Hello,

We map farmland, quarries and building sites, often from small fields with trees round them. We need a VTOL fixed-wing drone: it takes off and lands vertically on short grass, and flies its survey on the wing. We expect to sell 1,000 a year.

It should stay up for one hour with 0.6 kg of payload on our standard pack (22.2 V, 16 Ah, 190 x 76 x 65 mm, 1.95 kg), cruising at 60 km/h or more. Take-off mass may be 7.5 kg. Some crews own 22 Ah packs of 200 x 90 x 65 mm and 2.5 kg, which must fit too. The camera looks straight down. Its body is 110 x 68 x 42 mm, its lens 52 mm across and 40 mm long, and it has a 1/4-20 tripod thread.

One person carries it in an estate car and sets it up in ten minutes without tools. No packed piece may be larger than 1.2 x 0.5 m in plan. People will bump into it, so it should take 80 N sideways at any rotor without damage.

It works from -10 to 40 °C. We don't fly in rain, but it stands in dew, and drips must not reach the electronics.

Factory cost should stay under 1,800 euros without battery and camera. Our own shop and regular suppliers cover machining, sheet metal, composites, casting, printing, plastics and foam moulding, wire work and electronics.

Regards,
Head of survey equipment

**Design reasoning**

**What the hour and the bumps ask for**

Positions are in mm: x from the centreline, y aft from the spinner's tip, z up from the thrust line. I size for 7.5 kg, although the mass budget is 6.6 kg.

- Hover: 7.5 x 9.81 / 4 = 18.4 N a rotor.
- Gust of 3 g: 7.5 x 9.81 x 3 / 2 = 110 N on each wing.
- Bump: 80 N sideways at a rotor. I take 100 N.
- Energy: 22.2 V x 16 Ah = 355 Wh.

**Decisions**

1. **Four fixed lift rotors and one nose propeller.** A plain multicopter loses at once. At 6.6 kg, hovering takes an estimated 57 A, or 1,265 W, so an hour needs 1,265 Wh, about 7 kg of these packs. Tilting rotors would save a motor but add loaded pivots and drives. Fixed rotors cost some drag in cruise and have no tilt mechanism to fail.

2. **A 2.1 m wing of about 0.55 m².** At 7.5 kg it carries 134 Pa. At 60 km/h the air's pressure is 170 Pa, so the lift coefficient is 0.79, below stall. At the planned 19 m/s it is 0.61.

3. **Bead foam on carbon tubes.** The cost aim decides this. Laid-up shells at, say, ten hours a drone and 40 euros an hour would take 400 of the 1,800 euros. Moulded foam gives shape, ribs and cable ways in one shot, and bought tubes carry the bending. The front spar is 13.9 mm across with a 1 mm wall (122 mm³). The gust acts about 0.33 m outside the joint: 110 x 330 / 122 = 300 MPa, to be proof-loaded.

4. **Rotors placed round the centre of mass.** They stand at y 44 and 782, so their middle is y 413, 28% of the root chord. The booms toe by 0.9°, which leaves 16 mm sideways between the front discs and the nose disc. The rear discs end at y 979, ahead of the tailplane at y 1003.

5. **Wings, tail and tailplanes push on and lock.** Screws would need tools. Each joint slides on tubes or pins until a sprung steel hook catches. The hook's face is a 10° wedge that takes up play, and its button stays sunk until the barb is home. Connectors in the wing and tail joints mate in the same push. A wing carries 2 x 25 = 50 A through 60 A contacts.

6. **The rotor arms fold.** With fixed arms a wing would pack 796 mm wide, over the 0.5 m limit. Removable arms would need a power plug each. Folded outward by 90°, the wing packs at about 1.04 x 0.41 m. A bump of 100 N acts 274 mm from the hinge pin, and the catch holds 35 mm from it: 783 N. The catch's shank, 3 x 6.5 mm, lies 6.4 mm off that line and sees 40 + 237 = 277 MPa. That is the yield of 6061, so the catch is 7075. The hinge halves are 6061, and one pair of shapes serves all four arms.

7. **The boom hangs on both spars.** With the rear rotor at 28 N and the front one idle, the rear spar takes 28 x 390 / 153 = 71 N. A turned plug bonded in that spar carries it in bearing. Two M3 bolts free the boom from below. They clamp on spacers, so the tube's walls aren't crushed.

8. **Direct drive at all five propellers.** A 400 rpm/V lift motor gives 0.024 N m/A, so its 25 A limit means 0.6 N m and an estimated 28 N. Hover at 7.5 kg needs 0.6 x 18.4 / 28 = 0.39 N m, against 0.4 lasting. That leaves no real margin, so long hovers at that mass are to be tested. A circlip under the lower bearing carries the thrust. The nose motor needs about 220 W / 680 rad/s = 0.32 N m in cruise, against 0.7 lasting.

9. **Small servos on the surfaces.** A fully deflected aileron at 19 m/s needs about 221 Pa x 0.0167 m² x 0.048 m x 0.3 = 0.05 N m. The servo gives 0.1 N m lasting and 0.3 at stall. The hinge gap is 2 mm. At 1.7 mm the ailerons' upper front edges would cut about 0.2 mm into the wing at their inboard ends at full up, and jam; at 2 mm they pass by about 0.4 mm.

10. **Battery forward, camera under the wing.** The pack slides 60 mm on strap slots, which moves the balance by 1.95 x 60 / 6.6 = 18 mm. The camera lies on a bent aluminium cradle above an open hole in the belly.

11. **Belly pads instead of legs.** Legs that clear the 200 mm nose blades would need over 110 mm more height, with drag and packing width. The pads leave about 88 mm, so the nose propeller must rest within about 26° of level at touchdown. A sensorless motor can't tell where its blades stop. So the nose motor's shaft carries a magnet, an angle sensor behind the cross mount reads it, and the controller parks the blades level before touchdown and holds them there.

12. **Drips are led past the power board.** The power board lies under the seam between the hatch and the tray's cover. A gutter on that cover runs the water out past the tray, onto the rails beside it. The hatch's latch opens partly over the tray, ahead of the gutter, so a soft rubber hood is glued to the hatch over it, and the bolt is drawn through the hood.

**Power and wires**

The motors can draw 4 x 25 + 55 = 155 A. The battery gives 240 A, and its plug 110 A lasting and 180 A at peak. The power board fuses the nose and each wing at 80 A. Its two 5 V converters are fed ahead of those fuses, so the surfaces still work if one blows. The wires cross each fold in a braided sleeve, with two loose turns in the boom as slack.

**How the pieces are made**

- Body, wings, tail, hatches, pads: fused bead foam of 0.06 g/cm³, with draft and about 6 to 8 mm of wall in the body and cone.
- Lower wing skins, small lids, servo covers: die-cut sheet. Each skin shape serves both wings, turned over.
- Joint ribs and rings: PA6-GF30, moulded without slides; the glue holes in the wing ribs are drilled afterwards.
- Tray, cover, grille, cowl: ASA, as most of them see the sun. Horns and backing plates: PA6.
- Floors, firewall, rails: laser-cut plywood.
- Fold halves, catches, motor mounts: milled aluminium. Cheeks and cross mount: laser-cut.
- Spinner nut and spar plugs: turned.
- Bought: tubes, motors, propellers, controllers, servos, hinges, connectors, avionics.

**Order of assembly**

1. Glue nose drive, floors with the avionics, cradle and rails between the body halves.
2. Bond centre tubes and ribs, with gauge spars in the tubes.
3. Fit pads, grille, cowl, tray with power board, camera, battery, hatches and tray cover.
4. Bond spars and cheeks in a jig, lay them in the wing, close the skins, and bond the rib.
5. Hinge the surfaces and set the pushrods.
6. Wire each boom and run its motors on the bench, then bolt it in and plug it together.
7. Close the tail cone round its tubes and the fin, then bond in the tailplanes' joiner, the ribs and the ring.
8. Push on tail, tailplanes and wings. Fit the propellers last, and teach the nose controller where its blades are level, as the nut clamps them at any angle to the magnet. A new nose propeller needs the same.

For service, a boom comes off with two bolts and one plug. Lift motors and their controllers unplug without soldering.

**Check against the brief**

- One hour with 0.6 kg: 260 Wh in cruise and 42 Wh for two minutes of hover leave 53 of 355 Wh. To be flown, also at -10 °C.
- 60 km/h: planned at 68 km/h; to be flown.
- 7.5 kg: budget 6.6 kg, or 7.15 kg with the 22 Ah pack. In foam of 0.15 g/cm³ I estimate 7.4 kg, and the 22 Ah pack would then break the limit at 7.4 + 0.55 = 7.95 kg. So the foam is a lighter grade of 0.06 g/cm³, whose strength is to be tested. There are about 13 litres of it, which saves 13 x 0.09 = 1.2 kg. That gives 6.2 kg, or 6.8 kg with the 22 Ah pack, and leaves 0.7 kg for the wires, the payload beyond the camera's 0.45 kg and the changes below. The foam lies on average an estimated 150 mm behind the rotors' middle, so the saving moves the balance forward by about 1.2 x 150 / 6.2 = 29 mm. To be weighed, and so is the balance: sliding the pack gives back 1.95 x 60 / 6.2 = 19 mm at most, and the 22 Ah pack adds about 0.55 x 166 / 6.8 = 13 mm forward. Equipment must move aft for what the slide can't reach; which pieces is to be worked out.
- Packed size: met, the largest piece is about 1.04 x 0.41 m, against 1.2 x 0.5 m.
- Ten minutes without tools: no joint needs a tool; the time is to be tested.
- Camera: met. Its 68 mm body fits the cradle's 71 mm, the 52 mm lens passes a 54 mm hole and ends 13 mm above the belly's underside, over a 64 mm hole, and a thumb screw takes the thread.
- 22 Ah pack: it passes the nose controller's ties by 6 mm, but goes in tipped and covers the strap slots, so the straps must run out under it. To be tried.
- 80 N at a rotor: the catch is sized for 100 N; the whole arm is to be tested.
- Landing on grass: to be tested. So is the parking of the nose propeller.
- -10 to 40 °C: to be tested.
- Dew: missed, as the gutter's water stays in the body. Each rail needs a drain under the gutter's end that falls through the body's side and comes out below the wing; its way past the plugs and wires under the tray is to be worked out. The hatches' outer seams lie above the nose controller, the radio and both receivers, with neither gutter nor seal: their ledge needs a seal.
- 1,800 euros: not costed, so not shown; the parts and the work must be priced first. Foam, bought tubes, die-cut skins and shared hinge parts serve it.
- 1,000 a year: the moulds and dies suit it.

Weak spots: one hook holds each joint, with no second lock. Each joint must get a second hook that holds alone; its room in the ribs is to be worked out. The model that follows has neither these second hooks, nor the drains, the seals and the equipment's move aft named above, nor the fuses named next, and all of them hold up its release. The lift controllers have no fuse of their own, so a fault under the wing's 80 A can burn their wires: each needs one at the boom's plug that carries its 25 A throughout a hover, yet blows before its wires overheat; its rating and its room are to be worked out. The pitot tubes stand close to the wing's nose and read low in cruise: the autopilot needs a correction for each speed, to be measured in flight before release.

design.py (build123d, millimetres) builds the pieces and their assembly, and ends with product, the parts list, where each made piece names the folder of its shop programs. Its other words: bodies: what moves as one, the first standing still; joins: how the copies of a body hold; joints: a tree, each at 0 in the pose drawn; stops: copies that meet at the end of a range; loops: pins that close a linkage; springs: their two ends; cables: drawn only; order: each copy with the way it comes from, and how far; show: about six seconds of the product at work; stands: false if it is held, hung or bolted down; yearly: how many are made in a year; spec: the ratings, loads, sizes and flows of such a product; drives: what moves each axis; tools: tool points with their payload; balances: it walks, flies, swims or balances. Part 1 of 5:

FILE: design.py
"""VTOL fixed-wing drone: four lift rotors on two folding booms, one cruise propeller, five control surfaces.

The airframe is laid out about its thrust line: x to the left wing, y aft from the spinner's tip, z up.
Handed pieces are built for the left side and mirrored for the right.
"""

import math
from bisect import bisect
from functools import cache
from itertools import accumulate
from typing import NamedTuple

from build123d import *


THRUST_LINE = 179.2
DRAFT, FINE_DRAFT, SHUT_OFF = 2, 1, 4  # of the foam; of slots in it and of the plastic mouldings; where mould halves meet
GLUE, BOND = 0.1, 0.2  # play of a bonded seat in foam or metal, and in a hard moulding
SEAM = 0.3  # round a hatch, cover or skin

# ---- Body: y, half width, bottom, top, height of the widest line, fullness above and below (2 is an ellipse) ----
NOSE_Y, NOSE_R = 62, 41
RING_Y, BODY_RING_W, TAIL_RING_W = 885, 8, 6  # the tail's joint
RING_ROW = (RING_Y, 56.5, -35, 63.5, 15, 2.8, 2.8)
BODY_ROWS = [
    (NOSE_Y, NOSE_R, -NOSE_R, NOSE_R, 0, 2, 2),
    (85, 51, -47, 49, 0, 2.1, 2.05),
    (120, 63, -53, 60, 1, 2.2, 2.2),
    (170, 76, -61, 72, 3, 2.4, 2.5),
    (235, 86, -67, 81, 5, 2.6, 2.8),
    (330, 91, -71, 85, 7, 3.3, 3.1),
    (420, 92, -71, 85, 7, 4.5, 3.4),
    (500, 91, -71, 85, 7, 4.2, 3.4),
    (615, 85, -68, 79, 8, 3, 3.3),
    (700, 77, -59, 73, 10, 2.8, 3.1),
    (790, 67, -47, 68, 13, 2.8, 3),
    (RING_Y - BODY_RING_W, 57.3, -36, 64, 15, 2.8, 2.8),
]
CONE_ROWS = [
    (RING_Y + TAIL_RING_W, 55.9, -34.2, 63.1, 15, 2.8, 2.8),
    (1000, 44, -20, 55, 14, 2.8, 2.8),
    (1120, 37, -7, 43, 13, 2.8, 3),
    (1165, 35, -2, 35, 12, 2.8, 3),
    (1183, 34, 2, 26, 12, 2.8, 3),
    (1190, 28, 6, 19, 12, 2.8, 3),
]
BODY_WALL, CONE_WALL, HATCH_WALL = 8, 6, 6
# The opening in the back: x and y of its outline; y and z of the ledge that the hatches lie on
COVER_Y, COVER_X, COVER_Z = (350, 391), 65, 71.5  # the black cover between the hatches, and its lower edge
OPENING = [(0, 114), (38, 116), (49, 140), (59, 220), (COVER_X, COVER_Y[0]), (COVER_X, 500), (60, 600), (46, 738), (0, 740)]
LEDGE = [(114, 34), (COVER_Y[0], 69), (COVER_Y[1], 69), (740, 54)]
LEDGE_W, SILL_T, HATCH_RIM, HATCH_END = 5, 7, 7, 22
TONGUE = (30, 28, 3)  # width, length and thickness
TONGUE_OUT = 6
HATCH_LATCH, HATCH_LATCH_Z, HATCH_LATCH_BACK = (26, 30, 1.4), 84.4, 20  # its plate, and how far its middle lies from the cover
BOLT, BOLT_Z, BOLT_TRAVEL = (6, 4.5), -4.4, 4
LATCH_HOOD, HOOD_FLANGE, HOOD_ROOM, HOOD_WALL = (35, 37), 1.6, (12, 17, 10.2), 1  # over the battery hatch's latch; heights from the latch's plate
BOLT_BITE, BOLT_RAMP = 2.6, (3.2, 4)  # its ramp is longer than it reaches under the cover, so that a hatch snaps shut
MOTOR_ROOM_R = 37
FIREWALL_Y, FIREWALL_T, FIREWALL_R, FIREWALL_BORE = 102, 4, 45, 48
FLOOR_Y, FLOOR_X, FLOOR_Z, TROUGH_X = (185, 385), 54, -38, 45  # the battery's floor
BAY_Y, BAY_X, BAY_FLOOR, BAY_SHOULDER = (398, 582), 76, -58, 20  # the payload bay
LENS_Y, RECESS_D, RECESS_DEPTH, LENS_HOLE = 470, 100, 4, 64
CRADLE_X, CRADLE_Y, CRADLE_Z, CRADLE_T, CRADLE_BEND = 85, (436, 503), -18, 1.5, 2
SHELF_Y, SHELF_Z = (430, 509), (-34, -14)  # the foam that holds its edges
CRADLE_FLANGE, CRADLE_LIP, CRADLE_WINDOW = (60, 32), (120, 10), (30, 46)
BULKHEAD_T, BULKHEAD_TOP = 12, 5
DECK = [(81, 604), (67, 748)]  # x and y of the avionics deck's corners
DECK_Z, PLY = -9, 3
REAR_FRAMES = (790, 836)  # foam frames that carry the tail's sleeves
CONE_FRAMES = (903, 984, 1058)
PASSAGE_X = 12  # half the way for cables through the frames
PADS = {"front": (340, -81, 56, 164), "rear": (612, -77, 30, 110)}  # y and z of the plinth's lowest point, half width, length
PAD_R, PAD_T = 380, 7
KEYS = [(340, -71), (612, -68), (796, -20), (842, 52)]  # pegs that set the body's halves to each other
CONE_KEYS = [(909, 50), (1160, 16)]
KEY_D, KEY_H = 5.5, 4
OUTLET, OUTLET_D = (687, 33), 5  # air holes in both sides
GRILLE_Y, GRILLE_Z, GRILLE_T, GRILLE_LEDGE = (256, 346), (-36, 11), 2, 5
GRILLE_SLOT, GRILLE_PITCH = (22, 3.2), (26, 7)

# ---- Wing, in its own plane: the flat underside is z = 0 ----
INCIDENCE, WING_PIVOT = 2.8, (360, 45)  # y and z of a line in the underside
ROOT_X, RIB_W = 132.5, 12.5  # the joint, and the width of each rib beside it
RIB_WEB, RIB_RIM = 1.6, 1.2
GLUE_HOLES, GLUE_HOLE_D = (342, 376, 406, 517), 3.5  # y, in the top of the wing's rib
EYELETS, EYELET_D, EYELET_HOLE, EYELET_T = (410, 525), 7, 3, 2  # y, on the top of the body's rib
ROOT_LE, ROOT_TE = 332, 620
PANEL_X, PANEL_LE, PANEL_TE = 920, 351, 598  # where the straight taper ends
TRAILING = 3  # thickness of the trailing edges
# per cent of the chord: along it, and above the underside
WING_TOP = [(100, 1), (90, 4), (80, 6.7), (70, 9.1), (60, 11), (50, 12.2), (40, 12.8), (30, 12.7), (20, 11.8), (10, 9.4), (5, 7.1), (2.5, 5.4), (0.8, 3.8)]
WING_NOSE = [(0, 2.1), (0.7, 1), (2.2, 0.45), (5, 0.12), (8, 0)]
# x, leading edge, trailing edge, rise of the underside at both edges, thickness against the root section's
TIP_ROWS = [
    (PANEL_X, PANEL_LE, PANEL_TE, 0, 0, 1),
    (950, 352, 597, 0, 0.8, 0.98),
    (975, 355, 597, 0, 2.8, 0.92),
    (998, 362, 597, 0.8, 6, 0.82),
    (1018, 378, 598, 2, 9.5, 0.7),
    (1034, 404, 599, 4, 12.5, 0.55),
    (1045, 444, 600, 7.5, 14.5, 0.4),
    (1050, 500, 601, 11.5, 15.5, 0.25),
]
# the root fairing: x, and how far it has spread forward, aft, down and up
FAIRING_ROWS = [(ROOT_X - RIB_W, 0, 0, 0, 0), (110, 2, 3, 1, 0.2), (100, 7, 9, 3.5, 0.4), (90, 17, 21, 9, 0.6), (78, 36, 42, 19, 0.8), (64, 58, 62, 29, 1), (46, 72, 76, 36, 1.2)]
# spars: y, z, outer diameter of the tube across the body, where the spar ends
SPARS = {"front": (392, 17, 16, 900), "rear": (545, 10, 12, 404)}
TUBE_WALL, SLIDE = 1, 0.1
TUBE_OUT, SPAR_IN = 6, 120  # how far the tubes stand out of the body's ribs, and the spars into the body
# The front spar locates a wing, and the rear one only clocks it. Matched jigs hold spars and tubes within 0.05 of their pitch while the glue sets
SPAR_FITS = {"front": (SLIDE, TUBE_WALL), "rear": (0.3, 1.35)}  # play in the tube, and wall
RIB_STRETCH = {"front": 0, "rear": 0.8}  # the ribs' rear holes are oblong, so that their shrinkage doesn't set the pitch
TUBE_ROOM, RIB_LEAD_IN = 0.8, 0.8  # the wing's rib is bonded on the spars, and its cups stay clear of the tubes' ends
TUBE_LEAD_IN, SPAR_LEAD_IN = (0.3, 0.4), (0.6, 0)  # chamfers outside and inside, on the ends that slide together
WING_LATCH, WING_PLUG = (564, 10.9), (430, 16)  # y and z
WING_TENONS = [(345, 378), (458, 532)]  # y
WING_WALL, SKIN_T, SKIN_LEDGE, SKIN_NOSE = 4.5, 3, 6, 22  # the wing is cored out behind a lower skin
SKINS = {"inner": (ROOT_X + RIB_W, 568), "outer": (912, 536)}  # x of the end away from the boom, and the rear edge
WING_CELLS = [(158, 232), (241, 315), (324, 394), (446, 516), (525, 595), (604, 652), (661, 724), (733, 815), (824, 904)]  # x
SPAR_WEB, NOSE_CELLS = 22, 5  # the front spar lies in solid foam all along; so many cells go on ahead of it
PITOT_X, PITOT_Z, PITOT_D, PITOT_OUT, PITOT_L = 680, 6, 4, 28, 56  # so near the nose it is calibrated at the transition's speed, and reads low in cruise
STATIC_AT, PITOT_FORK, NIPPLE, HOSE_PITCH, HOSE_D = 14, (9, 4, 5), (2, 5), 4.4, 3.5  # static holes behind its tip; total and static pressure have a hose each
AIRSPEED, AIRSPEED_Y, LID = (18, 16, 8), 425, (34, 30)
BOOM_PLUG, BOOM_PLUG_AT = (14, 20, 8), (352, 428)  # each half; the pair lies on a lid of its own

# ---- Tail surfaces: station, leading edge, trailing edge, thickness ----
TAIL_Z, TAIL_X = 12, 45  # the tailplane's height, and its joint
TAIL_FOIL = [(100, 0), (85, 33), (70, 60), (55, 83), (42, 96), (30, 100), (20, 96), (10, 78), (4, 54), (1, 28)]  # per cent of the chord and of the thickness
TAIL_ROOT = (1003, 1182, 19)
TAILPLANE_ROWS = [(TAIL_X + RIB_W, *TAIL_ROOT), (255, 1039, 1183, 15.5), (275, 1043, 1183, 14.5), (292, 1051, 1184, 12.5), (304, 1069, 1184, 9.5), (310, 1099, 1185, 6), (312, 1134, 1185, 3.4)]
FIN_ROWS = [(36, 938, 1157, 21), (255, 1015, 1152, 16), (272, 1023, 1151, 14), (286, 1035, 1151, 11), (295, 1052, 1151, 8), (299, 1074, 1151, 5.2), (300, 1096, 1151, 3.4)]
# the blend from the tail cone up to the fin: y, half width and height of its crest, and of its foot; the crest ends in a land that beads can fill
FIN_BLEND_ROWS = [(932, 1, 58, 8, 55), (952, 7.5, 63, 22, 54), (980, 12, 62, 29, 50), (1010, 13, 60, 30, 46), (1050, 12, 56, 28, 42), (1090, 9.7, 49, 23, 39), (1118, 5, 41, 13, 37)]
RUDDER_CLIP = (26, 13)  # its lower trailing corner: up, and forward
JOINER_Y, JOINER_D, JOINER_L, SLEEVE_END = 1096, 6, 300, 245
TAIL_RODS, TAIL_ROD_D, TAIL_ROD_L = [(1022, 2), (1130, 0)], 3, 30  # y and z: the front one is off the chord, so that no half goes on upside down
TAIL_LATCH, TAIL_PLUG_Y = (1052, 1.4), 1073
GATE_YS = {"wing": 470, "tailplane": 1057}  # where the ribs are gated, on their undersides
TAIL_TENONS = [(1028, 1042), (1105, 1123)]  # y
FIN_ROD_Y, FIN_ROD_D, FIN_ROD_Z, FIN_STRIP_T = 1068, 5, (10, 230), 5  # it is glued in a groove, under a strip of foam
STIFFENER, STIFFENER_D, STIFFENER_Y = (18, 21), 8, (794, 1070)  # x and z of the tubes that carry the tail
RING_LATCH, RING_PLUG_Z = (48.3, 15), 0  # x and z
RING_WINDOW, RING_WINDOW_ZS = (46, 18), (-18, 44)


class Spring(NamedTuple):
    """A compression spring with closed ends."""

    d: float
    wire: float
    coils: int
    free: float
    fitted: float


# ---- Push latch: a hook that slides along z and reaches along x across the joint ----
HOOK_T, HOOK_W, HOOK_NOSE, HOOK_BARB, HOOK_BUTTON, HOOK_TRAVEL = 2, 6, 3, 1.4, 15, 2  # the button stays sunk until the barb is home
HOOK_CLEAR, HOOK_DRAW = 0.6, 10  # the barb's tip passes the web by so much; its face is a self-locking wedge of so many degrees, which takes up play
HOOK_RAMP, HOOK_LAND, HOOK_TIP = 25, 0.5, 1  # degrees; the barb's top; how far the ramp starts under the window's edge
HOOK_LEG = (1.75, 4)  # it runs down the keeper behind the spring, so that a push on the ramp doesn't cock the hook
HOOK_REACH = RIB_WEB + HOOK_CLEAR + HOOK_LAND + (HOOK_BARB + HOOK_TIP) / math.tan(math.radians(HOOK_RAMP))
HOOK_X = -RIB_WEB - 0.1 - HOOK_W / 2
KEEPER_X, KEEPER_T, KEEPER_SCREWS = -RIB_WEB - HOOK_W - 0.3, 1, [(-4.4, 1), (4.4, 1)]
HOOK_SPRING = Spring(4, 0.5, 5, 8.3, 6.5)  # 4.6 N on the button at rest, 8 N as the barb lets go
HOOK_SPRING_X = -RIB_WEB - 0.15 - HOOK_SPRING.d / 2  # web, leg and the pocket's walls shut it in
BOSS_D, PILOT_D, CLEAR_D = 4.6, 1.75, 2.5  # for 2.2 screws in plastics
PLUG, PLUG_PITCH, PLUG_SEAT, PLUG_FLANGE, PLUG_EAR, PLUG_L = (30, 9), 40, 4.5, 1.6, 7.4, 16  # connector with 2 power and 9 signal contacts
PLUG_POCKET, PLUG_BOSS_L = (49, 12), 10  # it is screwed in from the joint's face
PLUG_FLOAT, FLOAT_BUSH, FLOAT_HAT = 0.6, (3.2, 1.8), (5.8, 0.4)  # the plug floats each way on two bushes
GUIDE_X, GUIDE_D, GUIDE_L, GUIDE_TIP = 12.5, 3, 10, (1.2, 2.5)  # two pointed pins centre it before the contacts meet
PLUS_PIN, MINUS_PIN, SIGNAL_PIN = -8, -3, 6
SMALL_PLUG, SMALL_PLUG_L, SMALL_PITCH, SMALL_PAD = (10, 4), 10, 2.54, 2.2  # spring pins on pads, which need no centring


class Control(NamedTuple):
    """A control surface in its wing's, tailplane's or fin's plane; the horn is on the underside."""

    start: tuple  # the hinge line's ends
    end: tuple
    slope: float  # of the top behind it
    horn: float  # x
    hinges: tuple  # x
    servo_z: float
    throw: float


CONTROLS = {
    "aileron": Control((568, 558, 10.2), (918, 552, 10), 13.5, 697, (592, 768, 894), 7.5, 20),
    "elevator": Control((66, 1143, 0.4), (268, 1143, 0.4), 5.5, 125, (86, 246), -1, 20),
    "rudder": Control((47, 1115, 0.4), (262, 1122, 0), 5.5, 120, (72, 160, 236), -1.5, 25),
}
HINGE_GAP, HINGE_BEVEL, END_GAP = 2, 28, 1.2  # the ailerons' upper front edges need this gap at full up
LEAF, KNUCKLE_D, LEAF_HOLE = (14, 8, 0.8), 2.6, 2
SLIT = (15.4, 10, 0.9)  # each leaf is glued on both faces in a slit, and the glue keys through its holes
PLATE, PLATE_Y, PLATE_Z = (36, 13, 1.4), 9.8, 3.8  # the horn's backing plate
HORN_BASE, HORN_Z, HORN_T, HORN_BALL, HORN_SCREWS = (22, 12, 1.6), -1.6, 3, (7.3, -17), (-7, 7)
HORN_FACE, BALL_D, BALL_OUT = 1.26, 4.8, 3.2  # where the ball's collar bears, and the ball's middle above that
LINK_L, LINK_SHANK, LINK_THREAD, BALL_THREAD, ROD_D = 76, 15, 7, 5, 2  # from ball to ball
SERVO, SERVO_AXIS, SERVO_NECK, SERVO_EARS, SERVO_ARM, SERVO_ARM_T = (29, 13, 26), 6.5, 7, 40, 15, 2  # 17 g size
SERVO_COVER, SERVO_COVER_AT, SERVO_COVER_T, ARM_SLOT = (50, 47), (-14, -8), 1, (21, 3.6)

# ---- Booms: y as in the airframe, z from the tube's axis ----
BOOM_X, BOOM_Z, BOOM_TOE, BOOM_D = 420.5, 42, 0.9, 20
FRONT_Y, REAR_Y = 44, 782
FRONT_FOLD, REAR_FOLD = 318, 628
BOOM_BOLTS, BOOM_BOLT_Z, BOOM_SLOT = (362, 448), -5, (444, 502)  # y; the bolts lie under the wing, and free the boom
BOOM_SLOT_W, SLOT_GROMMET = 14, (1, 1.2)  # a grommet lines the slot where the wires enter: its wall, and how far its lips lap the tube
SPACER_D, SPAR_PLAY = 6, 0.4  # the bolts clamp on spacers, and not on the tube's walls
CHEEK_Y, CHEEK_LOBES = (356, 556), {"front": 10.5, "rear": 7.6}
CHEEKS = {"inner": (-1, 4), "outer": (1, 2)}  # side and thickness
SPAR_PLUG_L, SPAR_PLUG_HEAD, SPAR_PLUG_SUNK, CHEEK_SINK = 40, (8.8, 0.2), 0.1, 9.8  # its head's diameter and land, and how far it lies under the cheek's face
CHEEK_WINDOWS, CHEEK_WINDOW = (422, 474, 508), (28, 11)  # y
# the fold: y along the arm from the joint, the pin on the side of +x
FOLD_W, ROOT_L, ARM_L = 22, 8, 16
FOLD_PIN, FOLD_PIN_D, FOLD_PIN_L, FOLD_EAR_R, FORK_W, KNUCKLE_W, FOLD_FILLET = 18, 4, 20, 4.6, 12, 10.8, 3.1
FOLD_HEEL = ROOT_L  # from the pin: the heel lands on the root's whole length, and stops a folded front arm short of the pitot tube
WAVE_WASHER = (9, 4.3, 0.5)  # one at each side of the knuckle brakes the folded arm
RIVET_D, RIVET_HEAD, RIVET_BULB, RIVET_MANDREL = 2.4, (5, 0.35, 1), 3.5, 1.55
RIVET_KNOB, RIVETS = (2.2, 1), {"Fold": (4, "0.5 to 2"), "Mount": (6, "2 to 4")}  # the mandrel's head stays on the tail; length and grip, ISO 15977
PRESS, RUN, LEAD_IN = 0.02, 0.03, 0.5  # reamed under and over a pin; chamfers
SPIGOT_D, SPIGOT_R, SPIGOT_L, FOLD_BORE, RIVET_HOLE, RIVET_AT = 17.85, 2, 18, 9.1, 2.5, 10
LINER, LINER_BACK, RIVET_ROOM = (9, 8), 0.2, (16.2, 14)  # nylon lines each half from end to end; the rivets swell in a counterbore, and even unset end 0.5 short of it
MOUNT_BORE, BUSH_BORE, BUSH_L = 12, 10.4, 4  # a bush keeps the wires off the edges of the mount's bore
CATCH_PIN, CATCH_PIN_D, CATCH_PIN_L, CATCH_T, CATCH_LUG, CATCH_SPRING_Y, CATCH_SWING = (-16, 5), 2.5, 10, 3, (-18.5, -5), 12, 23
CATCH_SLOT, CATCH_EAR_R, SPRING_BORE, SPRING_SEAT = 3.3, 3.2, 5.8, 2.5
CATCH_SPRING = Spring(5.5, 0.7, 7, 15.5, 11.5)  # 11 N, and 4.5 N at the lever's end
CATCH_BITE, CATCH_SHANK, CATCH_RAMP, CATCH_FILLET, LUG_R = 3.1, 6.5, (4.6, 6.4), 1.1, 0.8  # for 100 N sideways at a front motor
CATCH_OFFSET, CATCH_TAKE_UP = 1.2, 7  # the tooth's arc lies off the pin: a self-locking wedge of 7 degrees, with so many degrees of turn left for wear
# the motor mount: z = 0 is the motor's seat, the arm comes from +y
MOUNT, MOUNT_CORNER, MOUNT_WALL, MOUNT_TOP = (38, 58, 24), 5, 1.6, 2.5
SOCKET_D, SOCKET_L = 23, 18
MOUNT_SCREWS, MOUNT_TAP, MOUNT_DRILL, MOUNT_POCKET_CORNER, MOUNT_POCKET_R, MOUNT_COVER_T = (27, 48), 6, (2.05, 7.5), 10.8, 6, 1
AIR_SLOT, AIR_SLOT_Y, SHAFT_HOLE = (15, 6), -19.5, 12
BULLET, BULLET_Y, BULLET_FAN = (4.5, 16), 62, 28  # three plugs in the motor's leads lie on the arm, so many degrees apart
LEAD_WINDOW, LEAD_WINDOW_Y, GROMMET_T = (12, 10), 86, 0.8  # where the controller's leads come out to them
LIFT_ESC, LIFT_ESC_Y, ESC_HEADER = (18, 32, 10), -7, (16, 10, 5.3)  # the boom's loom plugs into a header on its top
# Each wire of the loom has an end of its own that passes the liners, so the loom is made and tried on the bench, and an arm comes off it uncut.
LOOM_END_L, LOOM_PITCH, BULLET_PIN, BULLET_LEAF, SIGNAL_PLUG = 10, 5, (3.5, 6), (0.6, 0.4), (3.4, 4.5, 6)  # a bullet socket on plus, a bullet plug on minus, a keyed plug between them


class Motor(NamedTuple):
    """An outrunner that stands on z = 0."""

    bell: float
    height: float
    base: float  # thickness
    stator: tuple
    teeth: int
    poles: int
    bearing: tuple  # bore, outside, width
    screw: float
    circle: float
    iron: float  # the bell's steel ring behind the magnets
    circlip: tuple  # DIN 471: groove, outside, thickness


LIFT = Motor(56, 21.5, 3.5, (50, 8), 24, 28, (5, 11, 5), 3, 25, 1.2, (4.8, 7, 0.6))  # 5008
CRUISE = Motor(50, 48, 6, (41, 20), 12, 14, (6, 13, 5), 4, 30, 2.1, (5.7, 8.3, 0.7))  # 4120
# A shoulder of the shaft seats on the upper bearing's inner ring, and a circlip under the lower one carries the thrust
BEARING_SUNK, SHAFT_SHOULDER, END_PLAY, GROOVE_PLAY, CIRCLIP_GAP = 1.5, (0.8, 0.6), 0.05, 0.1, 1  # the shoulder's width and height
PROP_PILOT, PROP_SCREWS, PROP_TAP, PROP_HUB = 4, 12, 5.4, (22, 5.5)
FRONT_PROP, REAR_PROP, CRUISE_PROP = 420, 394, 400
FRONT_ANGLE, REAR_ANGLE, CRUISE_ANGLE = 29.6, 33.3, 27.5
# blades: share of the radius, leading and trailing edge from the blade's axis, pitch angle, thickness
LIFT_BLADE = [(0.045, 5, -5, 0, 4.4), (0.1, 7, -7, 2, 4.2), (0.155, 9, -9, 8, 4), (0.19, 12, -32, 22, 3.6), (0.3, 13, -26, 19, 3.2), (0.5, 12, -17, 13, 2.4), (0.75, 9, -10, 9, 1.7), (0.95, 5, -5, 7, 1.2), (1, 3, -3, 6, 0.9)]
CRUISE_BLADE = [(0.04, 5, -5, 0, 8), (0.1, 8, -8, 24, 7), (0.25, 14, -15, 32, 5), (0.4, 18, -18, 24, 4), (0.6, 15, -15, 17, 3), (0.8, 10, -10, 13, 2), (0.96, 5, -6, 11, 1.3), (1, 2, -4, 10, 1)]
BLADE_FOIL = [(1, 0.06), (0.7, 0.38), (0.35, 0.55), (0.08, 0.35), (0, 0), (0.08, -0.3), (0.35, -0.45), (0.7, -0.3), (1, -0.06)]  # shares of chord and thickness
SPINNER_L, SPINNER_D, SPINNER_THREAD, STUD_D, CRUISE_HUB, ADAPTER_L = 30, 18, 15, 8, (20, 9), 13
TOMMY_D, TOMMY_Z, SPINNER_DRILL = 4, 22, (6.8, 17.5)
CROSS_T, CROSS_ARM, POST_R, POST_L = 2, 10, 32.5, 40
SHAFT_MAGNET, ANGLE_SENSOR, SENSOR_WELL = (6, 2), (16, 16, 5), (8, 1)  # they tell the cruise controller where to park the blades
COWL_L, COWL_R, COWL_BORE, COWL_WALL, COWL_SINK = 6, 38, 53, 1.8, 0.8
COWL_SEAT = POST_L - (FIREWALL_Y - CROSS_T - NOSE_Y)  # where its bosses meet the posts

# ---- Equipment ----
TRAY, TRAY_Y, TRAY_TOP, TRAY_WALL = (102, 51, 28), 357, 62, 1.8
TRAY_SLOT, TRAY_SLOTS, TRAY_PITCH, WIRE_SLOT, TRAY_NOTCH = (3, 30), 10, 6.5, (9, 39), (44, 20)
TRAY_EARS, EAR_X, EAR_T, EAR_W = (338, 376), 56, 2, 6.4
SPARE_EAR_Y = 328.5  # in the middle of the front; its fellow at the rear is left off for the notch
COVER_SCREW_Y, COVER_WALL = 360, 2
GUTTER_X, GUTTER_Z, GUTTER_W, GUTTER_WALL = (5, 58), (63, 67.5), 3, 1.4  # the cover laps under the battery's hatch, and leads the seam's drip out past the tray
RAIL_X, RAIL_Y, RAIL_T, RAIL_PILOT = (51.5, 72), (329, 383), 6, 1.6
RAIL_SHELF = 20  # each rail lies on a shelf of the side wall, so thick, with its outer edge in a slot under the sill
BOARD, BOARD_R, BOARD_T, BOARD_LIFT, BOARD_SCREWS = (96, 44), 3, 1.6, 5, (64, 36)
WIRE_X, BOARD_SOCKET_X = 43.5, 13  # where the heavy wires and the looms leave the power board
BATTERY_PADS, BATTERY_WIRE_HOLE = (-5, -15), 4.4  # y of plus and minus; plated, for 8 AWG
BRANCHES = {"right wing": (-WIRE_X, 10), "left wing": (WIRE_X, 10), "nose": (WIRE_X, -10)}  # a pair of short leads under the board for each, plus toward its nearer edge
XT60, XT60_PITCH, BRANCH_WIRE_HOLE = (8.1, 15.5, 8), 7.2, 3  # plated, for 12 AWG
BRANCH_DROP, BRANCH_Z, TAPE = 13, 7, 0.25  # the leads turn outward so far under the board, to XT60 sockets taped to the side walls; a 22 Ah pack, 200 x 90 x 65, slides between them
GUARD_Y, GUARD_Z, GUARD_T, GUARD_LEG = (404, 516), (26, 50), 1, (20, -10)  # the leg's width and lower end
BATTERY, BATTERY_R, BATTERY_Y, BATTERY_OUTLET = (76, 190, 65), 4, 247, (30, 12, 15)  # 16 Ah; its leads leave a cap on its top
STRAP_SLOTS_Y, STRAP_PITCH, STRAP_SLOTS, STRAP_W, STRAP_T = BATTERY_Y - 41, 30, 5, 20, 1.2
STRAP_YS = (STRAP_SLOTS_Y, STRAP_SLOTS_Y + 3 * STRAP_PITCH)
BATTERY_PLUG, BATTERY_PLUG_AT, POLE_PITCH = (34, 30, 15), (-15, STRAP_YS[0]), 17  # each half; the pair lies on the battery, under the hatch
CUSHION, CUSHION_PITCH = (38, 20, 2), 42  # foam keeps the plug off the cells and the strap
CRUISE_ESC, CRUISE_ESC_AT = (15, 68, 30), (59.5, 290, FLOOR_Z)  # it stands behind the grille, on a shelf of the battery's floor
TIE, TIE_HEAD, TIE_PITCH = (3.6, 1.1), (5.5, 6, 4), 40  # two cable ties hold it there
CAMERA, CAMERA_Y, LENS, TRIPOD_D, TRIPOD_HOLE = (110, 68, 42), 471, (52, 40), 6.35, 7
AUTOPILOT, AUTOPILOT_Y, DAMPER_T = (50, 82, 16), 662, 3
MODULES = {"radio": ((26, 50, 12), (-46, 655)), "receiver": ((20, 36, 10), (46, 655)), "compass": ((40, 26, 12), (0, 732))}  # size, x and y
WHIP_Y, WHIP_L, WHIP_D, WHIP_Z, WHIP_SEAT, SMA_D = 371, 178, 12.5, 86, 2.5, 6.35
SMA_FLATS, SMA_HEXAGON, SMA_WASHER, SMA_NUT_T, SMA_MATE = 8, 2, (9.5, 0.5), 1.7, 5  # the socket's nut and lock washer lie under the whip's skirt
WHIP_SKIRT, WHIP_LIFT = (10, 2.5), 0.3  # the whip bottoms on the socket, and stays clear of the cover
SMA_L = WHIP_SEAT + WHIP_LIFT + WHIP_SKIRT[1] + SMA_MATE
GNSS_Y, GNSS_D, GNSS_Z = 866, 22, (62, 108)
GNSS_FOOT, GNSS_FOOT_Z = (26, 4), 65.2  # the flange at its foot

AIR = Pos(0, 0, THRUST_LINE)
WING = Pos(0, *WING_PIVOT) * Rot(-INCIDENCE, 0, 0) * Pos(0, -WING_PIVOT[0], 0)
TAILPLANE = Pos(0, 0, TAIL_Z)
FIN = Plane(origin=(0, 0, 0), x_dir=(0, 0, 1), z_dir=(-1, 0, 0)).location  # its mirror image is the fin's plane
BOOM = Pos(BOOM_X, (FRONT_Y + REAR_Y) / 2, BOOM_Z) * Rot(0, 0, BOOM_TOE) * Pos(0, -(FRONT_Y + REAR_Y) / 2, 0)
NOSE = Plane((0, FIREWALL_Y - CROSS_T, 0), (1, 0, 0), (0, -1, 0)).location  # the cruise motor's seat
ESC_SOCKET = Plane((0, LIFT_ESC[1] / 4, LIFT_ESC[2] + ESC_HEADER[2] / 2), (0, 0, 1), (0, -1, 0)).location  # its mouth, on a lift controller
UP = (Align.CENTER, Align.CENTER, Align.MIN)
DOWN = (Align.CENTER, Align.CENTER, Align.MAX)


# ---- Geometry that many pieces share ----


def tan(degrees):
    return math.tan(math.radians(degrees))


def spot(place, x=0, y=0, z=0):
    return (place * Pos(x, y, z)).position


def way(place, x, y, z):
    return spot(place, x, y, z) - place.position


def mirrored(place, own="x"):
    """The place on the other side of the airframe, for a piece that is symmetric across that axis of its own."""
    flip = lambda v: Vector(-v.X, v.Y, v.Z)
    x_dir, z_dir = flip(way(place, 1, 0, 0)), flip(way(place, 0, 0, 1))
    return Plane(flip(place.position), -x_dir if own == "x" else x_dir, -z_dir if own == "z" else z_dir).location


def rect(u0, u1, v0, v1):
    return [(u0, v0), (u1, v0), (u1, v1), (u0, v1)]


def centred(size, u=0, v=0):
    return rect(u - size[0] / 2, u + size[0] / 2, v - size[1] / 2, v + size[1] / 2)


def height(line, u):
    """The height of a broken line at u."""
    k = min(max(bisect([p[0] for p in line], u), 1), len(line) - 1)
    (u0, v0), (u1, v1) = line[k - 1], line[k]
    return v0 + (v1 - v0) * (u - u0) / (u1 - u0)


def shrunk(points, by):
    """An outline moved inward."""
    corners = [Vector(*p) for p in points]
    turn = math.copysign(1, sum(a.cross(b).Z for a, b in zip(corners, corners[1:] + corners[:1])))
    inward = [Vector(0, 0, turn).cross(b - a).normalized() for a, b in zip(corners, corners[1:] + corners[:1])]
    moved = [p + (m + n) * (by / (1 + m.dot(n))) for p, m, n in zip(corners, inward[-1:] + inward, inward)]
    return [(p.X, p.Y) for p in moved]


def wedge(points, wide, narrow, plane=Plane.XY, draft=DRAFT, true=None, r=0):
    """An outline drawn out with draft from one height over the plane to another. It has its size at the narrow end, or at "true"."""
    wires, true = [], narrow if true is None else true
    for level in (wide, narrow):
        by = (level - true) * math.copysign(tan(draft), narrow - wide)
        wire = Wire.make_polygon([(u, v, level) for u, v in shrunk(points, by)])
        wires.append(plane * (wire.fillet_2d(max(r - by, 0.3), wire.vertices()) if r else wire))
    return Solid.make_loft(wires, ruled=True)


def pin(d, wide, narrow, plane=Plane.XY, at=(0, 0), draft=DRAFT, true=None):
    """A round wedge."""
    true, sense = narrow if true is None else true, math.copysign(1, narrow - wide)
    start = Plane(plane.from_local_coords((*at, wide)), plane.x_dir, plane.z_dir * sense)
    radii = [d / 2 + (true - level) * sense * tan(draft) for level in (wide, narrow)]
    return Solid.make_cone(*radii, abs(narrow - wide), start) if draft else Solid.make_cylinder(d / 2, abs(narrow - wide), start)


def oblong(d, stretch, wide, narrow, draft=DRAFT, true=None):
    """A round wedge, stretched along x."""
    return wedge(centred((d + stretch, d)), wide, narrow, draft=draft, true=true, r=d / 2 - 0.05) if stretch else pin(d, wide, narrow, draft=draft, true=true)


def groove(d, start, end, mouth, reach=40):
    """A round-bottomed groove for a tube from start to end, open toward mouth."""
    start, end = Vector(start), Vector(end)
    with BuildPart() as way_in:
        with BuildSketch(Plane(start, mouth, end - start)):
            Circle(d / 2)
            foot = (d / 2 * math.sin(math.radians(-DRAFT)), d / 2 * math.cos(math.radians(DRAFT)))
            Polygon((foot[0], -foot[1]), (reach, -foot[1] - (reach - foot[0]) * tan(DRAFT)), (reach, foot[1] + (reach - foot[0]) * tan(DRAFT)), foot, align=None)
        extrude(amount=(end - start).length)
    return way_in.part


class Forms(NamedTuple):
    """A moulding: its skin, the rooms that the core leaves in it, the recesses that the cavity leaves, and the slits that a slide leaves."""

    skin: Solid
    rooms: list
    recesses: list = []
    slits: list = []


def moulded(forms):
    with BuildPart() as piece:
        add(forms.skin, clean=False)
        for hollow in [*forms.rooms, *forms.recesses, *forms.slits]:
            add(hollow, mode=Mode.SUBTRACT, clean=False)
    return piece.part


def other_hand(left):
    with BuildPart() as right:
        mirror(left, about=Plane.YZ)
    return right.part


def rounded(corners, arc=0):
    """A face from corners (u, v) or (u, v, radius). With arc, one of that radius leads from the last back to the first."""
    points = [corner[:2] for corner in corners]
    with BuildSketch(mode=Mode.PRIVATE) as outline:
        if arc:
            with BuildLine():
                Polyline(*points)
                RadiusArc(points[-1], points[0], arc)
            make_face()
        else:
            Polygon(*points, align=None)
        for u, v, r in (corner for corner in corners if len(corner) == 3):
            fillet(outline.vertices().sort_by_distance((u, v, 0))[0], r)
    return outline.sketch_local


def turned(points, degrees):
    return [tuple(Vector(*point).rotate(Axis.Z, degrees))[:2] for point in points]


# ---- Skins ----


def between(rows, count):
    """Rows at even steps, on curves that pass through the given ones and never overshoot them."""
    steps = [math.hypot(b[0] - a[0], max(abs(v - u) for u, v in zip(a[1:4], b[1:4]))) for a, b in zip(rows, rows[1:])]
    rates = [[(v - u) / h for u, v in zip(a, b)] for a, b, h in zip(rows, rows[1:], steps)]
    slopes = [rates[0], *([2 * p * q / (p + q) if p * q > 0 else 0 for p, q in zip(a, b)] for a, b in zip(rates, rates[1:])), rates[-1]]
    out = []
    for i in range(count):
        s, k = i * sum(steps) / (count - 1), 0
        while k < len(steps) - 1 and s > steps[k]:
            s, k = s - steps[k], k + 1
        t, h = s / steps[k], steps[k]
        out.append([(1 + 2 * t) * (1 - t) ** 2 * a + t * (1 - t) ** 2 * h * p + t * t * (3 - 2 * t) * b + t * t * (t - 1) * h * q for a, b, p, q in zip(rows[k], rows[k + 1], slopes[k], slopes[k + 1])])
    return out


def body_section(row, wall=0, whole=False, y=None):
    """The left half of a section of the body, or the whole of it, less a wall. It leans away from both seams by the draft."""
    y, (half, bottom, top, mid, above, below) = row[0] if y is None else y, row[1:]
    fine = []
    for k in range(401):
        t = k * math.pi / 400
        reach, power = (top - wall - mid, above) if k <= 200 else (mid - bottom - wall, below)
        x = (half - wall) * abs(math.sin(t)) ** (2 / power) if 0 < k < 400 else 0
        fine.append(Vector(x, y, mid + (reach - x * tan(FINE_DRAFT)) * math.copysign(abs(math.cos(t)) ** (2 / power), math.cos(t))))
    run = [0, *accumulate((b - a).length for a, b in zip(fine, fine[1:]))]
    steps = [(bisect(run, s := run[-1] * k / 14) - 1, s) for k in range(1, 14)]
    points = [fine[0], *(fine[i] + (fine[i + 1] - fine[i]) * ((s - run[i]) / (run[i + 1] - run[i])) for i, s in steps), fine[-1]]
    ends = [Vector(sense, 0, -tan(DRAFT)).normalized() * (run[-1] / 14) for sense in (1, -1)]
    left = Edge.make_spline(points, ends, parameters=list(range(15)), scale=False)
    return Wire([left, left.mirror(Plane.YZ) if whole else Edge.make_line(points[-1], points[0])])


@cache
def hull(part, wall=0, whole=False):
    """The "body" or the "cone" as one solid."""
    rows = [row for row in {"body": BODY_ROWS, "cone": CONE_ROWS}[part] if row[3] - row[2] > 5 * wall]
    return Solid.make_loft([body_section(row, wall, whole) for row in between(rows, 24)])


def foil(x, points, stations, wall=0, heel=None):
    """A section across x through points from the trailing edge over the nose, less a wall; heel closes a flat underside."""
    points = [Vector(x, *p) for p in points]
    along = [(points[min(k + 1, len(points) - 1)] - p).normalized() + (p - points[max(k - 1, 0)]).normalized() if 0 < k < len(points) - 1 else Vector(0, 1 if k else -1, 0) for k, p in enumerate(points)]
    points = [p + Vector(1, 0, 0).cross(t).normalized() * wall for p, t in zip(points, along)]
    back = Vector(0, -wall, 0)
    points[0] += back
    if not heel:
        points[-1] += back
    corners = [points[-1], *([Vector(x, heel[0] - wall, heel[1] + wall)] if heel else []), points[0]]
    return Wire([Edge.make_spline(points, parameters=stations), *(Edge.make_line(a, b) for a, b in zip(corners, corners[1:]))])


def stations(shape):
    return [0, *accumulate(math.dist(p, q) ** 0.5 for p, q in zip(shape, shape[1:]))]


def wing_section(x, le=ROOT_LE, te=ROOT_TE, rise_le=0, rise_te=0, thick=1, down=0, up=0, wall=0):
    chord, nose = te - le, WING_NOSE[0][1]
    scale = min(chord, ROOT_TE - ROOT_LE) * thick / 100
    blunt = TRAILING - WING_TOP[0][1] * scale
    point = lambda a, h, shift: (le + chord * a / 100, h * scale + rise_le + (rise_te - rise_le) * a / 100 + shift)
    points = [point(a, h, blunt * a / 100 + up * min(a / 10, 1)) for a, h in WING_TOP] + [point(a, h, -down * (1 - h / nose)) for a, h in WING_NOSE]
    return foil(x, points, stations(WING_TOP + WING_NOSE), wall, point(100, 0, -down))


def tail_section(x, le=TAIL_ROOT[0], te=TAIL_ROOT[1], thick=TAIL_ROOT[2], wall=0):
    half = [(le + (te - le) * a / 100, (thick * h / 100 + TRAILING * max(a - 30, 0) / 70 * (1 - h / 100)) / 2) for a, h in TAIL_FOIL]
    shape = [(a, h / 20) for a, h in TAIL_FOIL] + [(0, 0)] + [(a, -h / 20) for a, h in TAIL_FOIL[::-1]]
    return foil(x, half + [(le, 0)] + [(y, -z) for y, z in half[::-1]], stations(shape), wall)


def band(section, wide, narrow, wall=0, draft=FINE_DRAFT):
    """A root section less a wall, drawn out along x with draft."""
    return Solid.make_loft([section(wide, wall=wall), section(narrow, wall=wall + abs(narrow - wide) * tan(draft))], ruled=True)


@cache
def wing_panel():
    return Solid.make_loft([wing_section(ROOT_X + RIB_W), wing_section(*TIP_ROWS[0])], ruled=True)


@cache
def wing_skin():
    return wing_panel().fuse(Solid.make_loft([wing_section(*row) for row in between(TIP_ROWS, 18)]))


@cache
def tail_skin(part):
    """The "tailplane" or the "fin": a straight taper and a rounded tip."""
    rows = {"tailplane": TAILPLANE_ROWS, "fin": FIN_ROWS}[part]
    taper = Solid.make_loft([tail_section(*row) for row in rows[:2]], ruled=True)
    return taper.fuse(Solid.make_loft([tail_section(*row) for row in between(rows[1:], 10)]))


def wing_le(x):
    return height([(ROOT_X + RIB_W, ROOT_LE), (PANEL_X, PANEL_LE)], x)


def tenons(section, x, sense, spans):
    """Foam that reaches from the face at x into the hollow of a rib."""
    start, end = x - 2 * sense, x + sense * (RIB_W - RIB_WEB - GLUE)
    inside = band(section, start, end, RIB_RIM + GLUE / 2, FINE_DRAFT)
    return [inside & wedge(rect(*span, -30, 60), start - sense, end + sense, Plane.YZ) for span in spans]


# ---- Body ----


def drum(which, more=0, past=0, draft=DRAFT):
    """The left half of the round that a belly pad lies on."""
    y, z, half, _ = PADS[which]
    return pin(2 * (PAD_R + more), 0, half + past, Plane.YZ, (y, z + PAD_R), draft, true=0)


def opening(inset=0):
    return shrunk(OPENING[1:-1] + [OPENING[-1]] + [(-x, y) for x, y in OPENING[-2:0:-1]] + [OPENING[0]], inset)


def over_ledge(drop=0):
    """All that lies above the ledge on the left side."""
    line = [(y, height(LEDGE, y) - drop) for y in (100, *COVER_Y, 760)]
    return wedge(line + [(760, 130), (100, 130)], 0, 80, Plane.YZ, true=0)


def tongue_place(which):
    """The middle of a tongue's upper face; y points to the hatch's latch."""
    end, sense = {"battery": (OPENING[0][1], 1), "centre": (OPENING[-1][1], -1)}[which]
    y = end + sense * (TONGUE[1] / 2 - TONGUE_OUT)
    lean = math.degrees(math.atan(height(LEDGE, y + 1) - height(LEDGE, y)))
    return Pos(0, y, height(LEDGE, y) + TONGUE[2] + 3) * Rot(lean, 0, 90 - 90 * sense)


def hatch_latch_place(which):
    """The middle of a latch's plate; y points to the cover."""
    y, turn = {"battery": (COVER_Y[0] - HATCH_LATCH_BACK, 0), "centre": (COVER_Y[1] + HATCH_LATCH_BACK, 180)}[which]
    return Pos(0, y, HATCH_LATCH_Z) * Rot(0, 0, turn)


def slot(y0, y1, z0, z1, x):
    """The room for the edge of a plate that is glued into the side wall."""
    return wedge(rect(y0 - GLUE, y1 + GLUE, z0 - GLUE / 2, z1 + GLUE / 2), -1, x + GLUE / 2, Plane.YZ, FINE_DRAFT)


def controller_shelf():
    """The x of its edge, and the y of its ends."""
    (x, y, _), (thick, length, _) = CRUISE_ESC_AT, CRUISE_ESC
    return x + thick / 2, (y - length / 2, y + length / 2)


def tie_ys():
    return [CRUISE_ESC_AT[1] + side * TIE_PITCH / 2 for side in (-1, 1)]


def grille_outline(inset=0):
    return shrunk(rect(*GRILLE_Y, *GRILLE_Z), inset)


@cache
def body_skin():
    fairing = Solid.make_loft([wing_section(x, ROOT_LE - ahead, ROOT_TE + aft, down=down, up=up) for x, ahead, aft, down, up in FAIRING_ROWS])
    with BuildPart() as skin:
        add(hull("body"))
        add(WING * fairing)
        add([WING * tenon for tenon in tenons(wing_section, ROOT_X - RIB_W, 1, WING_TENONS)])
        for which, (y, z, half, length) in PADS.items():  # plinths
            add(drum(which) & wedge(rect(y - length / 2 - 4, y + length / 2 + 4, z - 5, z + 36), 0, half + 1, Plane.YZ))
        add(Solid.make_loft([body_section(BODY_ROWS[-1], RIB_RIM + 0.3, y=RING_Y - BODY_RING_W - 1), body_section(RING_ROW, RIB_RIM + 0.3, y=RING_Y - RIB_WEB - GLUE)], ruled=True))  # spigot for the ring
    return skin.part

@cache
def body_rooms():
    sill = lambda y: (y, height(LEDGE, y) - SILL_T)
    front, frame = FIREWALL_Y + FIREWALL_T + 5.5, BAY_Y[1] + BULKHEAD_T
    ceiling = [sill(OPENING[-1][1]), sill(COVER_Y[1]), sill(COVER_Y[0]), sill(front)]
    floor, rail = FLOOR_Z - PLY, TRAY_TOP - EAR_T - RAIL_T
    with BuildPart() as inside:
        # nose, payload and avionics bays, with the ledges for the battery's floor and the low frame behind the camera
        outline = [(front, -80), (FLOOR_Y[0] - 5, -80), (FLOOR_Y[0] - 5, floor - 2), (BAY_Y[0] - 8, floor - 2), (BAY_Y[0] - 8, BAY_FLOOR), (BAY_Y[1], BAY_FLOOR), (BAY_Y[1], BULKHEAD_TOP), (frame, BULKHEAD_TOP), (frame, -80), (REAR_FRAMES[0], -80), (REAR_FRAMES[0], 80), (OPENING[-1][1] + 10, 80)]
        add(wedge(outline + ceiling, -1, 100, Plane.YZ, true=0))
        add(wedge(rect(BAY_Y[0], BAY_Y[1] - 20, BAY_SHOULDER, 90), 110, BAY_X, Plane.YZ), mode=Mode.SUBTRACT)  # the bay's flat sides
        add(wedge(rect(*SHELF_Y, *SHELF_Z), 110, BAY_X, Plane.YZ), mode=Mode.SUBTRACT)
        add(wedge(rect(RAIL_Y[0] - 6, RAIL_Y[1] - 2, rail - RAIL_SHELF, 90), 110, RAIL_X[0] + 0.5, Plane.YZ), mode=Mode.SUBTRACT)
        add(wedge(rect(FLOOR_Y[0] - 10, BAY_Y[0] - 14, -80, floor + 4), -1, TROUGH_X, Plane.YZ))
        add(wedge(rect(REAR_FRAMES[0] + BULKHEAD_T, REAR_FRAMES[1], -80, 80), -1, 100, Plane.YZ, true=0))
        add(wedge(rect(REAR_FRAMES[1] + BULKHEAD_T, RING_Y, -80, 80), -1, 100, Plane.YZ, true=0))
        add(hull("body", BODY_WALL), mode=Mode.INTERSECT)
    tail_mouth = Solid.make_loft([body_section(BODY_ROWS[-1], BODY_WALL - 1, y=y) for y in (GNSS_Y + 6, RING_Y + 4)], ruled=True)
    ends = lambda bottom, top: wedge(rect(NOSE_Y - 3.5, RING_Y + 3, bottom, top), -1, 70, Plane.YZ, SHUT_OFF, true=0)  # the core leans where it leaves the body
    along = Plane.XZ
    with BuildPart() as lens_room:
        with BuildSketch(Plane.XZ.offset(-LENS_Y)):
            low = BAY_FLOOR - RECESS_DEPTH
            Polygon((0, -90), (LENS_HOLE / 2, -90), (LENS_HOLE / 2, low), (RECESS_D / 2, low + 1), (RECESS_D / 2, -40), (0, -40), align=None)
        revolve(axis=Axis((0, LENS_Y, 0), (0, 0, 1)))
    plug, (shelf_x, shelf_ys) = spot(WING, 0, *WING_PLUG), controller_shelf()
    rooms = [
        inside.part,
        tail_mouth & ends(BODY_ROWS[-1][2] + BODY_WALL - 0.9, BODY_ROWS[-1][3] - BODY_WALL + 0.9),
        pin(2 * MOTOR_ROOM_R, 5 - NOSE_Y, -front - 2, along, draft=0) & ends(-NOSE_R, NOSE_R),
        pin(2 * FIREWALL_R + GLUE, GLUE / 2 - FIREWALL_Y, -FIREWALL_Y - FIREWALL_T - GLUE / 2, along, draft=0),
        wedge(opening(), 110, 20, true=COVER_Z) & over_ledge(),
        wedge(opening(LEDGE_W), 110, 20, true=COVER_Z) & over_ledge(SILL_T + 8) & wedge(rect(OPENING[0][1] + 14, OPENING[-1][1] - 14, 0, 120), -1, 80, Plane.YZ),
        tongue_place("battery") * slot(-TONGUE[1] / 2 - 5, TONGUE[1] / 2 - 4, -TONGUE[2] - 14, GLUE, TONGUE[0] / 2 + 0.5),
        tongue_place("centre") * Rot(0, 0, 180) * slot(0, TONGUE[1] / 2 + 1, -TONGUE[2] - 1, GLUE, TONGUE[0] / 2 + 0.5),
        lens_room.part,
        slot(*FLOOR_Y, floor, FLOOR_Z + 8, FLOOR_X),
        slot(*shelf_ys, floor, FLOOR_Z + 7.5, shelf_x),
        *(slot(y - TIE[0], y + TIE[0], floor - TIE[1] - 1, FLOOR_Z + 7, shelf_x + TIE[1] + 1) for y in tie_ys()),
        slot(*RAIL_Y, rail, rail + RAIL_T, RAIL_X[1]),
        slot(*CRADLE_Y, CRADLE_Z - CRADLE_T, CRADLE_Z, CRADLE_X),
        slot(DECK[0][1], DECK[1][1], DECK_Z - PLY, DECK_Z, DECK[0][0] + 1) & wedge([(-2, DECK[0][1] - 5), (DECK[0][0] + 0.5, DECK[0][1] - 5), (DECK[1][0] - 0.4, DECK[1][1] + 5), (-2, DECK[1][1] + 5)], -30, 10, draft=0),
        wedge(rect(REAR_FRAMES[0] - 5, GNSS_Y - 5, -8, 42), -1, PASSAGE_X, Plane.YZ),
        groove(STIFFENER_D + 2 * TUBE_WALL + GLUE, (STIFFENER[0], REAR_FRAMES[0] - 3, STIFFENER[1]), (STIFFENER[0], GNSS_Y, STIFFENER[1]), (-1, 0, 0), 19),
        pin(GNSS_D + GLUE, 90, GNSS_Z[0], at=(0, GNSS_Y), draft=0),
        pin(9, 90, 40, at=(0, GNSS_Y), draft=0),
        wedge(centred((12, 16), spot(WING, 0, *SPARS["front"][:2]).Y, COVER_Z), 50, COVER_X - 0.2, Plane.YZ),  # the front tube breaks the ledge
        pin(OUTLET_D, 40, 77.5, Plane.YZ, OUTLET, FINE_DRAFT, true=74),
        # cable ways behind the guard, and on to the wing's connector
        wedge(rect(BAY_Y[0] - 6, GUARD_Y[1] + 20, GUARD_Z[0] + 4, GUARD_Z[1] - 4), 50, BAY_X + 10, Plane.YZ, FINE_DRAFT, r=3),
        wedge(rect(GUARD_Y[0] + 8, SHELF_Y[0] + 2, GUARD_LEG[1], GUARD_Z[1]), 50, BAY_X + 9.8, Plane.YZ, FINE_DRAFT, r=3),
        wedge(rect(plug.Y - PLUG[0] / 2 - 2, plug.Y + PLUG[0] / 2 + 2, GUARD_Z[1] - 7, plug.Z + 6), 50, BAY_X + 20, Plane.YZ, FINE_DRAFT, r=3),
        wedge(centred((PLUG[0] + 3, PLUG[1] + 4), plug.Y, plug.Z), BAY_X + 15, ROOT_X - RIB_W + 1, Plane.YZ, FINE_DRAFT, r=3),
        wedge(rect(GNSS_Y + 8, RING_Y + 2, RING_LATCH[1] - 10, RING_LATCH[1] + 10), 20, RING_ROW[1] - 2.2, Plane.YZ, SHUT_OFF),  # room for the tail's latch
        wedge(rect(RING_Y - BODY_RING_W + 0.1, RING_Y + 1, RING_LATCH[1] - 9, RING_LATCH[1] + 9), 30, RING_ROW[1], Plane.YZ, SHUT_OFF),
    ]
    return rooms + [WING * pin(d + GLUE, 50, ROOT_X - RIB_W + 1, Plane.YZ, (y, z), 0.6, true=ROOT_X - RIB_W) for y, z, d, _ in SPARS.values()]


def pegs(keys):
    return [pin(KEY_D, 1, -KEY_H, Plane.YZ, at, true=0) for at in keys]


def sockets(keys):
    return [pin(KEY_D + GLUE, -1, KEY_H + 0.5, Plane.YZ, at, true=0) for at in keys]


@cache
def grille_seat():
    """The window behind the grille, and the recess that it lies in."""
    recess = wedge(grille_outline(-SEAM), 110, 60, Plane.YZ, true=80, r=4) - Pos(-GRILLE_T, 0, 0) * hull("body")
    return wedge(grille_outline(GRILLE_LEDGE), 60, 100, Plane.YZ, true=88, r=3), recess


@cache
def body_shell():
    return moulded(Forms(body_skin(), body_rooms()))


def make_left_body_half():
    with BuildPart() as half:
        add([body_shell(), *pegs(KEYS)], clean=False)
        for hollow in grille_seat():
            add(hollow, mode=Mode.SUBTRACT, clean=False)
    return half.part


def make_right_body_half():
    with BuildPart() as half:
        add(body_shell(), clean=False)
        add(sockets(KEYS), mode=Mode.SUBTRACT, clean=False)
        mirror(about=Plane.YZ, mode=Mode.REPLACE)
    return half.part


@cache
def hatch_forms(which):
    y0, y1 = {"battery": (100, COVER_Y[0] - SEAM), "centre": (COVER_Y[1] + SEAM, 760)}[which]
    ends = {"battery": (OPENING[0][1] + HATCH_END, y1 - HATCH_RIM), "centre": (y0 + HATCH_RIM, OPENING[-1][1] - HATCH_END)}[which]
    above, latch = over_ledge(), hatch_latch_place(which)
    plug = wedge(opening(SEAM), 110, 20, true=COVER_Z) & wedge(rect(-90, 90, y0, y1), 110, 20, draft=FINE_DRAFT, true=85) & above.fuse(above.mirror(Plane.YZ))
    around = Solid.make_box(220, y1 - y0 + 20, 85, Plane((-110, y0 - 10, 20)))
    skin = hull("body", whole=True) & Solid.make_box(170, y1 - y0 + 10, 80, Plane((-85, y0 - 5, 25)))
    rooms = [
        around - plug,
        wedge(opening(HATCH_RIM), 20, 100, true=COVER_Z) & wedge(rect(-90, 90, *ends), 20, 100, true=COVER_Z) & hull("body", HATCH_WALL, True),
        tongue_place(which) * wedge(centred((TONGUE[0] + GLUE, TONGUE[1] + 1)), -15, 0, draft=12),
        latch * wedge(centred((2 * BOLT[0] + 0.4, HATCH_LATCH[1] - 1.6)), -25, 10, draft=FINE_DRAFT, true=0),
        latch * wedge(rect(-BOLT[0] / 2 - 1, BOLT[0] / 2 + 1, 0, HATCH_LATCH_BACK + 3), -25, BOLT_Z + 0.8),
    ]
    return Forms(skin, rooms, [latch * wedge(centred([size + SEAM for size in HATCH_LATCH[:2]]), 10, -HATCH_LATCH[2], r=2)])


def make_battery_hatch():
    return moulded(hatch_forms("battery"))


def make_centre_hatch():
    return moulded(hatch_forms("centre"))


@cache
def pad_forms(which):
    y, z, half, length = PADS[which]
    side = (drum(which, PAD_T, 5, 0) - drum(which, 0, 6)) & Solid.make_box(half + 8, length + 10, 40, Plane((0, y - length / 2 - 5, z - 15)))  # the sole is flat across
    around = Solid.make_box(2 * half + 30, length + 30, 50, Plane((-half - 15, y - length / 2 - 15, z - 20)))
    return Forms(side.fuse(side.mirror(Plane.YZ)), [around - wedge(centred((2 * half - 2, length), 0, y), z + 35, z - 25, true=z, r=8)])


def make_front_pad():
    return moulded(pad_forms("front"))


def make_rear_pad():
    return moulded(pad_forms("rear"))


# ---- Tail cone ----


def blend_section(y, crest_x, crest_z, foot_x, foot_z):
    crest, foot = Vector(crest_x, y, crest_z), Vector(foot_x, y, foot_z)
    hollow = (crest + foot) * 0.42 + Vector(crest_x, y, foot_z) * 0.16
    corners = [foot, Vector(0, y, foot_z - 2), Vector(0, y, crest_z + crest_x * tan(2 * DRAFT)), crest]
    return Wire([Edge.make_spline([crest, hollow, foot], parameters=[0, 1, 2]), *(Edge.make_line(a, b) for a, b in zip(corners, corners[1:]))])


@cache
def cone_forms():
    stub_x, (first, second, third) = TAIL_X - RIB_W, CONE_FRAMES
    with BuildPart() as skin:
        add(hull("cone"))
        add(Solid.make_loft([blend_section(*row) for row in between(FIN_BLEND_ROWS, 14)]))
        add(Solid.make_loft([body_section(CONE_ROWS[0], RIB_RIM + 0.3, y=y) for y in (RING_Y + RIB_WEB + GLUE, RING_Y + TAIL_RING_W + 1)], ruled=True))  # spigot for the ring
    with BuildPart() as inside:
        add(wedge([(first + BULKHEAD_T, -60), (second, -60), (second, FIN_ROWS[0][0] - 6), (FIN_ROWS[0][1] - 8, FIN_ROWS[0][0] - 6), (FIN_ROWS[0][1] - 8, 80), (first + BULKHEAD_T, 80)], -1, 70, Plane.YZ, true=0))
        for y0, y1 in ((second + BULKHEAD_T, third), (TAIL_PLUG_Y + 2, 1145)):
            add(wedge(rect(y0, y1, -60, FIN_ROWS[0][0] - 6), -1, stub_x - CONE_WALL, Plane.YZ, true=0))
        add(hull("cone", CONE_WALL), mode=Mode.INTERSECT)
    mouth = Solid.make_loft([body_section(CONE_ROWS[0], CONE_WALL + 1, y=y) for y in (RING_Y - 1, first)], ruled=True)
    root = tail_section(FIN_ROWS[0][0] - GLUE / 2, *FIN_ROWS[0][1:], wall=-GLUE / 2)
    socket = FIN * Solid.make_loft([root, tail_section(*FIN_ROWS[1], wall=-GLUE / 2)], ruled=True)
    lead_y = spot(servo_place("rudder"), -SERVO[0] / 2).Y
    rooms = [
        inside.part,
        mouth,
        wedge(rect(RING_Y, third - 5, -8, 12), -1, PASSAGE_X, Plane.YZ),
        wedge(rect(RING_Y, RING_Y + HOOK_REACH + 2, RING_LATCH[1] - 4, RING_LATCH[1] + 4), 40, RING_LATCH[0] + HOOK_BARB + 1, Plane.YZ, SHUT_OFF),  # room for the hook's barb
        wedge(rect(third - 10, TAIL_PLUG_Y + 10, -2, 8.5), -1, PASSAGE_X + 12, Plane.YZ),
        groove(STIFFENER_D, (STIFFENER[0], RING_Y, STIFFENER[1]), (STIFFENER[0], STIFFENER_Y[1] + 1, STIFFENER[1]), (-1, 0, 0), 19),
        socket & wedge(rect(900, CONTROLS["rudder"].start[1] - 0.5, 20, 80), -1, 20, Plane.YZ, true=5),
        pin(FIN_ROD_D + GLUE, 50, FIN_ROD_Z[0] - 0.5, at=(0, FIN_ROD_Y), draft=0),
        wedge(rect(lead_y - 4, lead_y + 4, 20, 45), -1, 8, Plane.YZ),
        TAILPLANE * wedge(centred((SMALL_PLUG[0] + 2, 9), TAIL_PLUG_Y), -1, TAIL_X, Plane.YZ, FINE_DRAFT),
        TAILPLANE * pin(JOINER_D, 10, TAIL_X, Plane.YZ, (JOINER_Y, 0), 0.6, true=stub_x),
        *(TAILPLANE * pin(TAIL_ROD_D + GLUE, 10, TAIL_X, Plane.YZ, at, 0.6, true=stub_x) for at in TAIL_RODS),
    ]
    seat = TAILPLANE * band(tail_section, TAIL_X + 5, stub_x, -GLUE - (RIB_W + 5) * tan(FINE_DRAFT))
    button = TAILPLANE * wedge(centred((12, 16), TAIL_LATCH[0], HOOK_BUTTON), TAIL_X + 5, TAIL_X + KEEPER_X - 1, Plane.YZ, r=3)
    gate = TAILPLANE * wedge(centred((7, 2), GATE_YS["tailplane"], -TAIL_ROOT[2] / 2), TAIL_X + 5, stub_x + 0.2, Plane.YZ)  # room for the rib's gate mark
    return Forms(skin.part, rooms, [seat, button, gate])


@cache
def cone_shell():
    return moulded(cone_forms())


def make_left_cone_half():
    with BuildPart() as half:
        add([cone_shell(), *pegs(CONE_KEYS)], clean=False)
    return half.part


def make_right_cone_half():
    with BuildPart() as half:
        add(cone_shell(), clean=False)
        add(sockets(CONE_KEYS), mode=Mode.SUBTRACT, clean=False)
        mirror(about=Plane.YZ, mode=Mode.REPLACE)
    return half.part
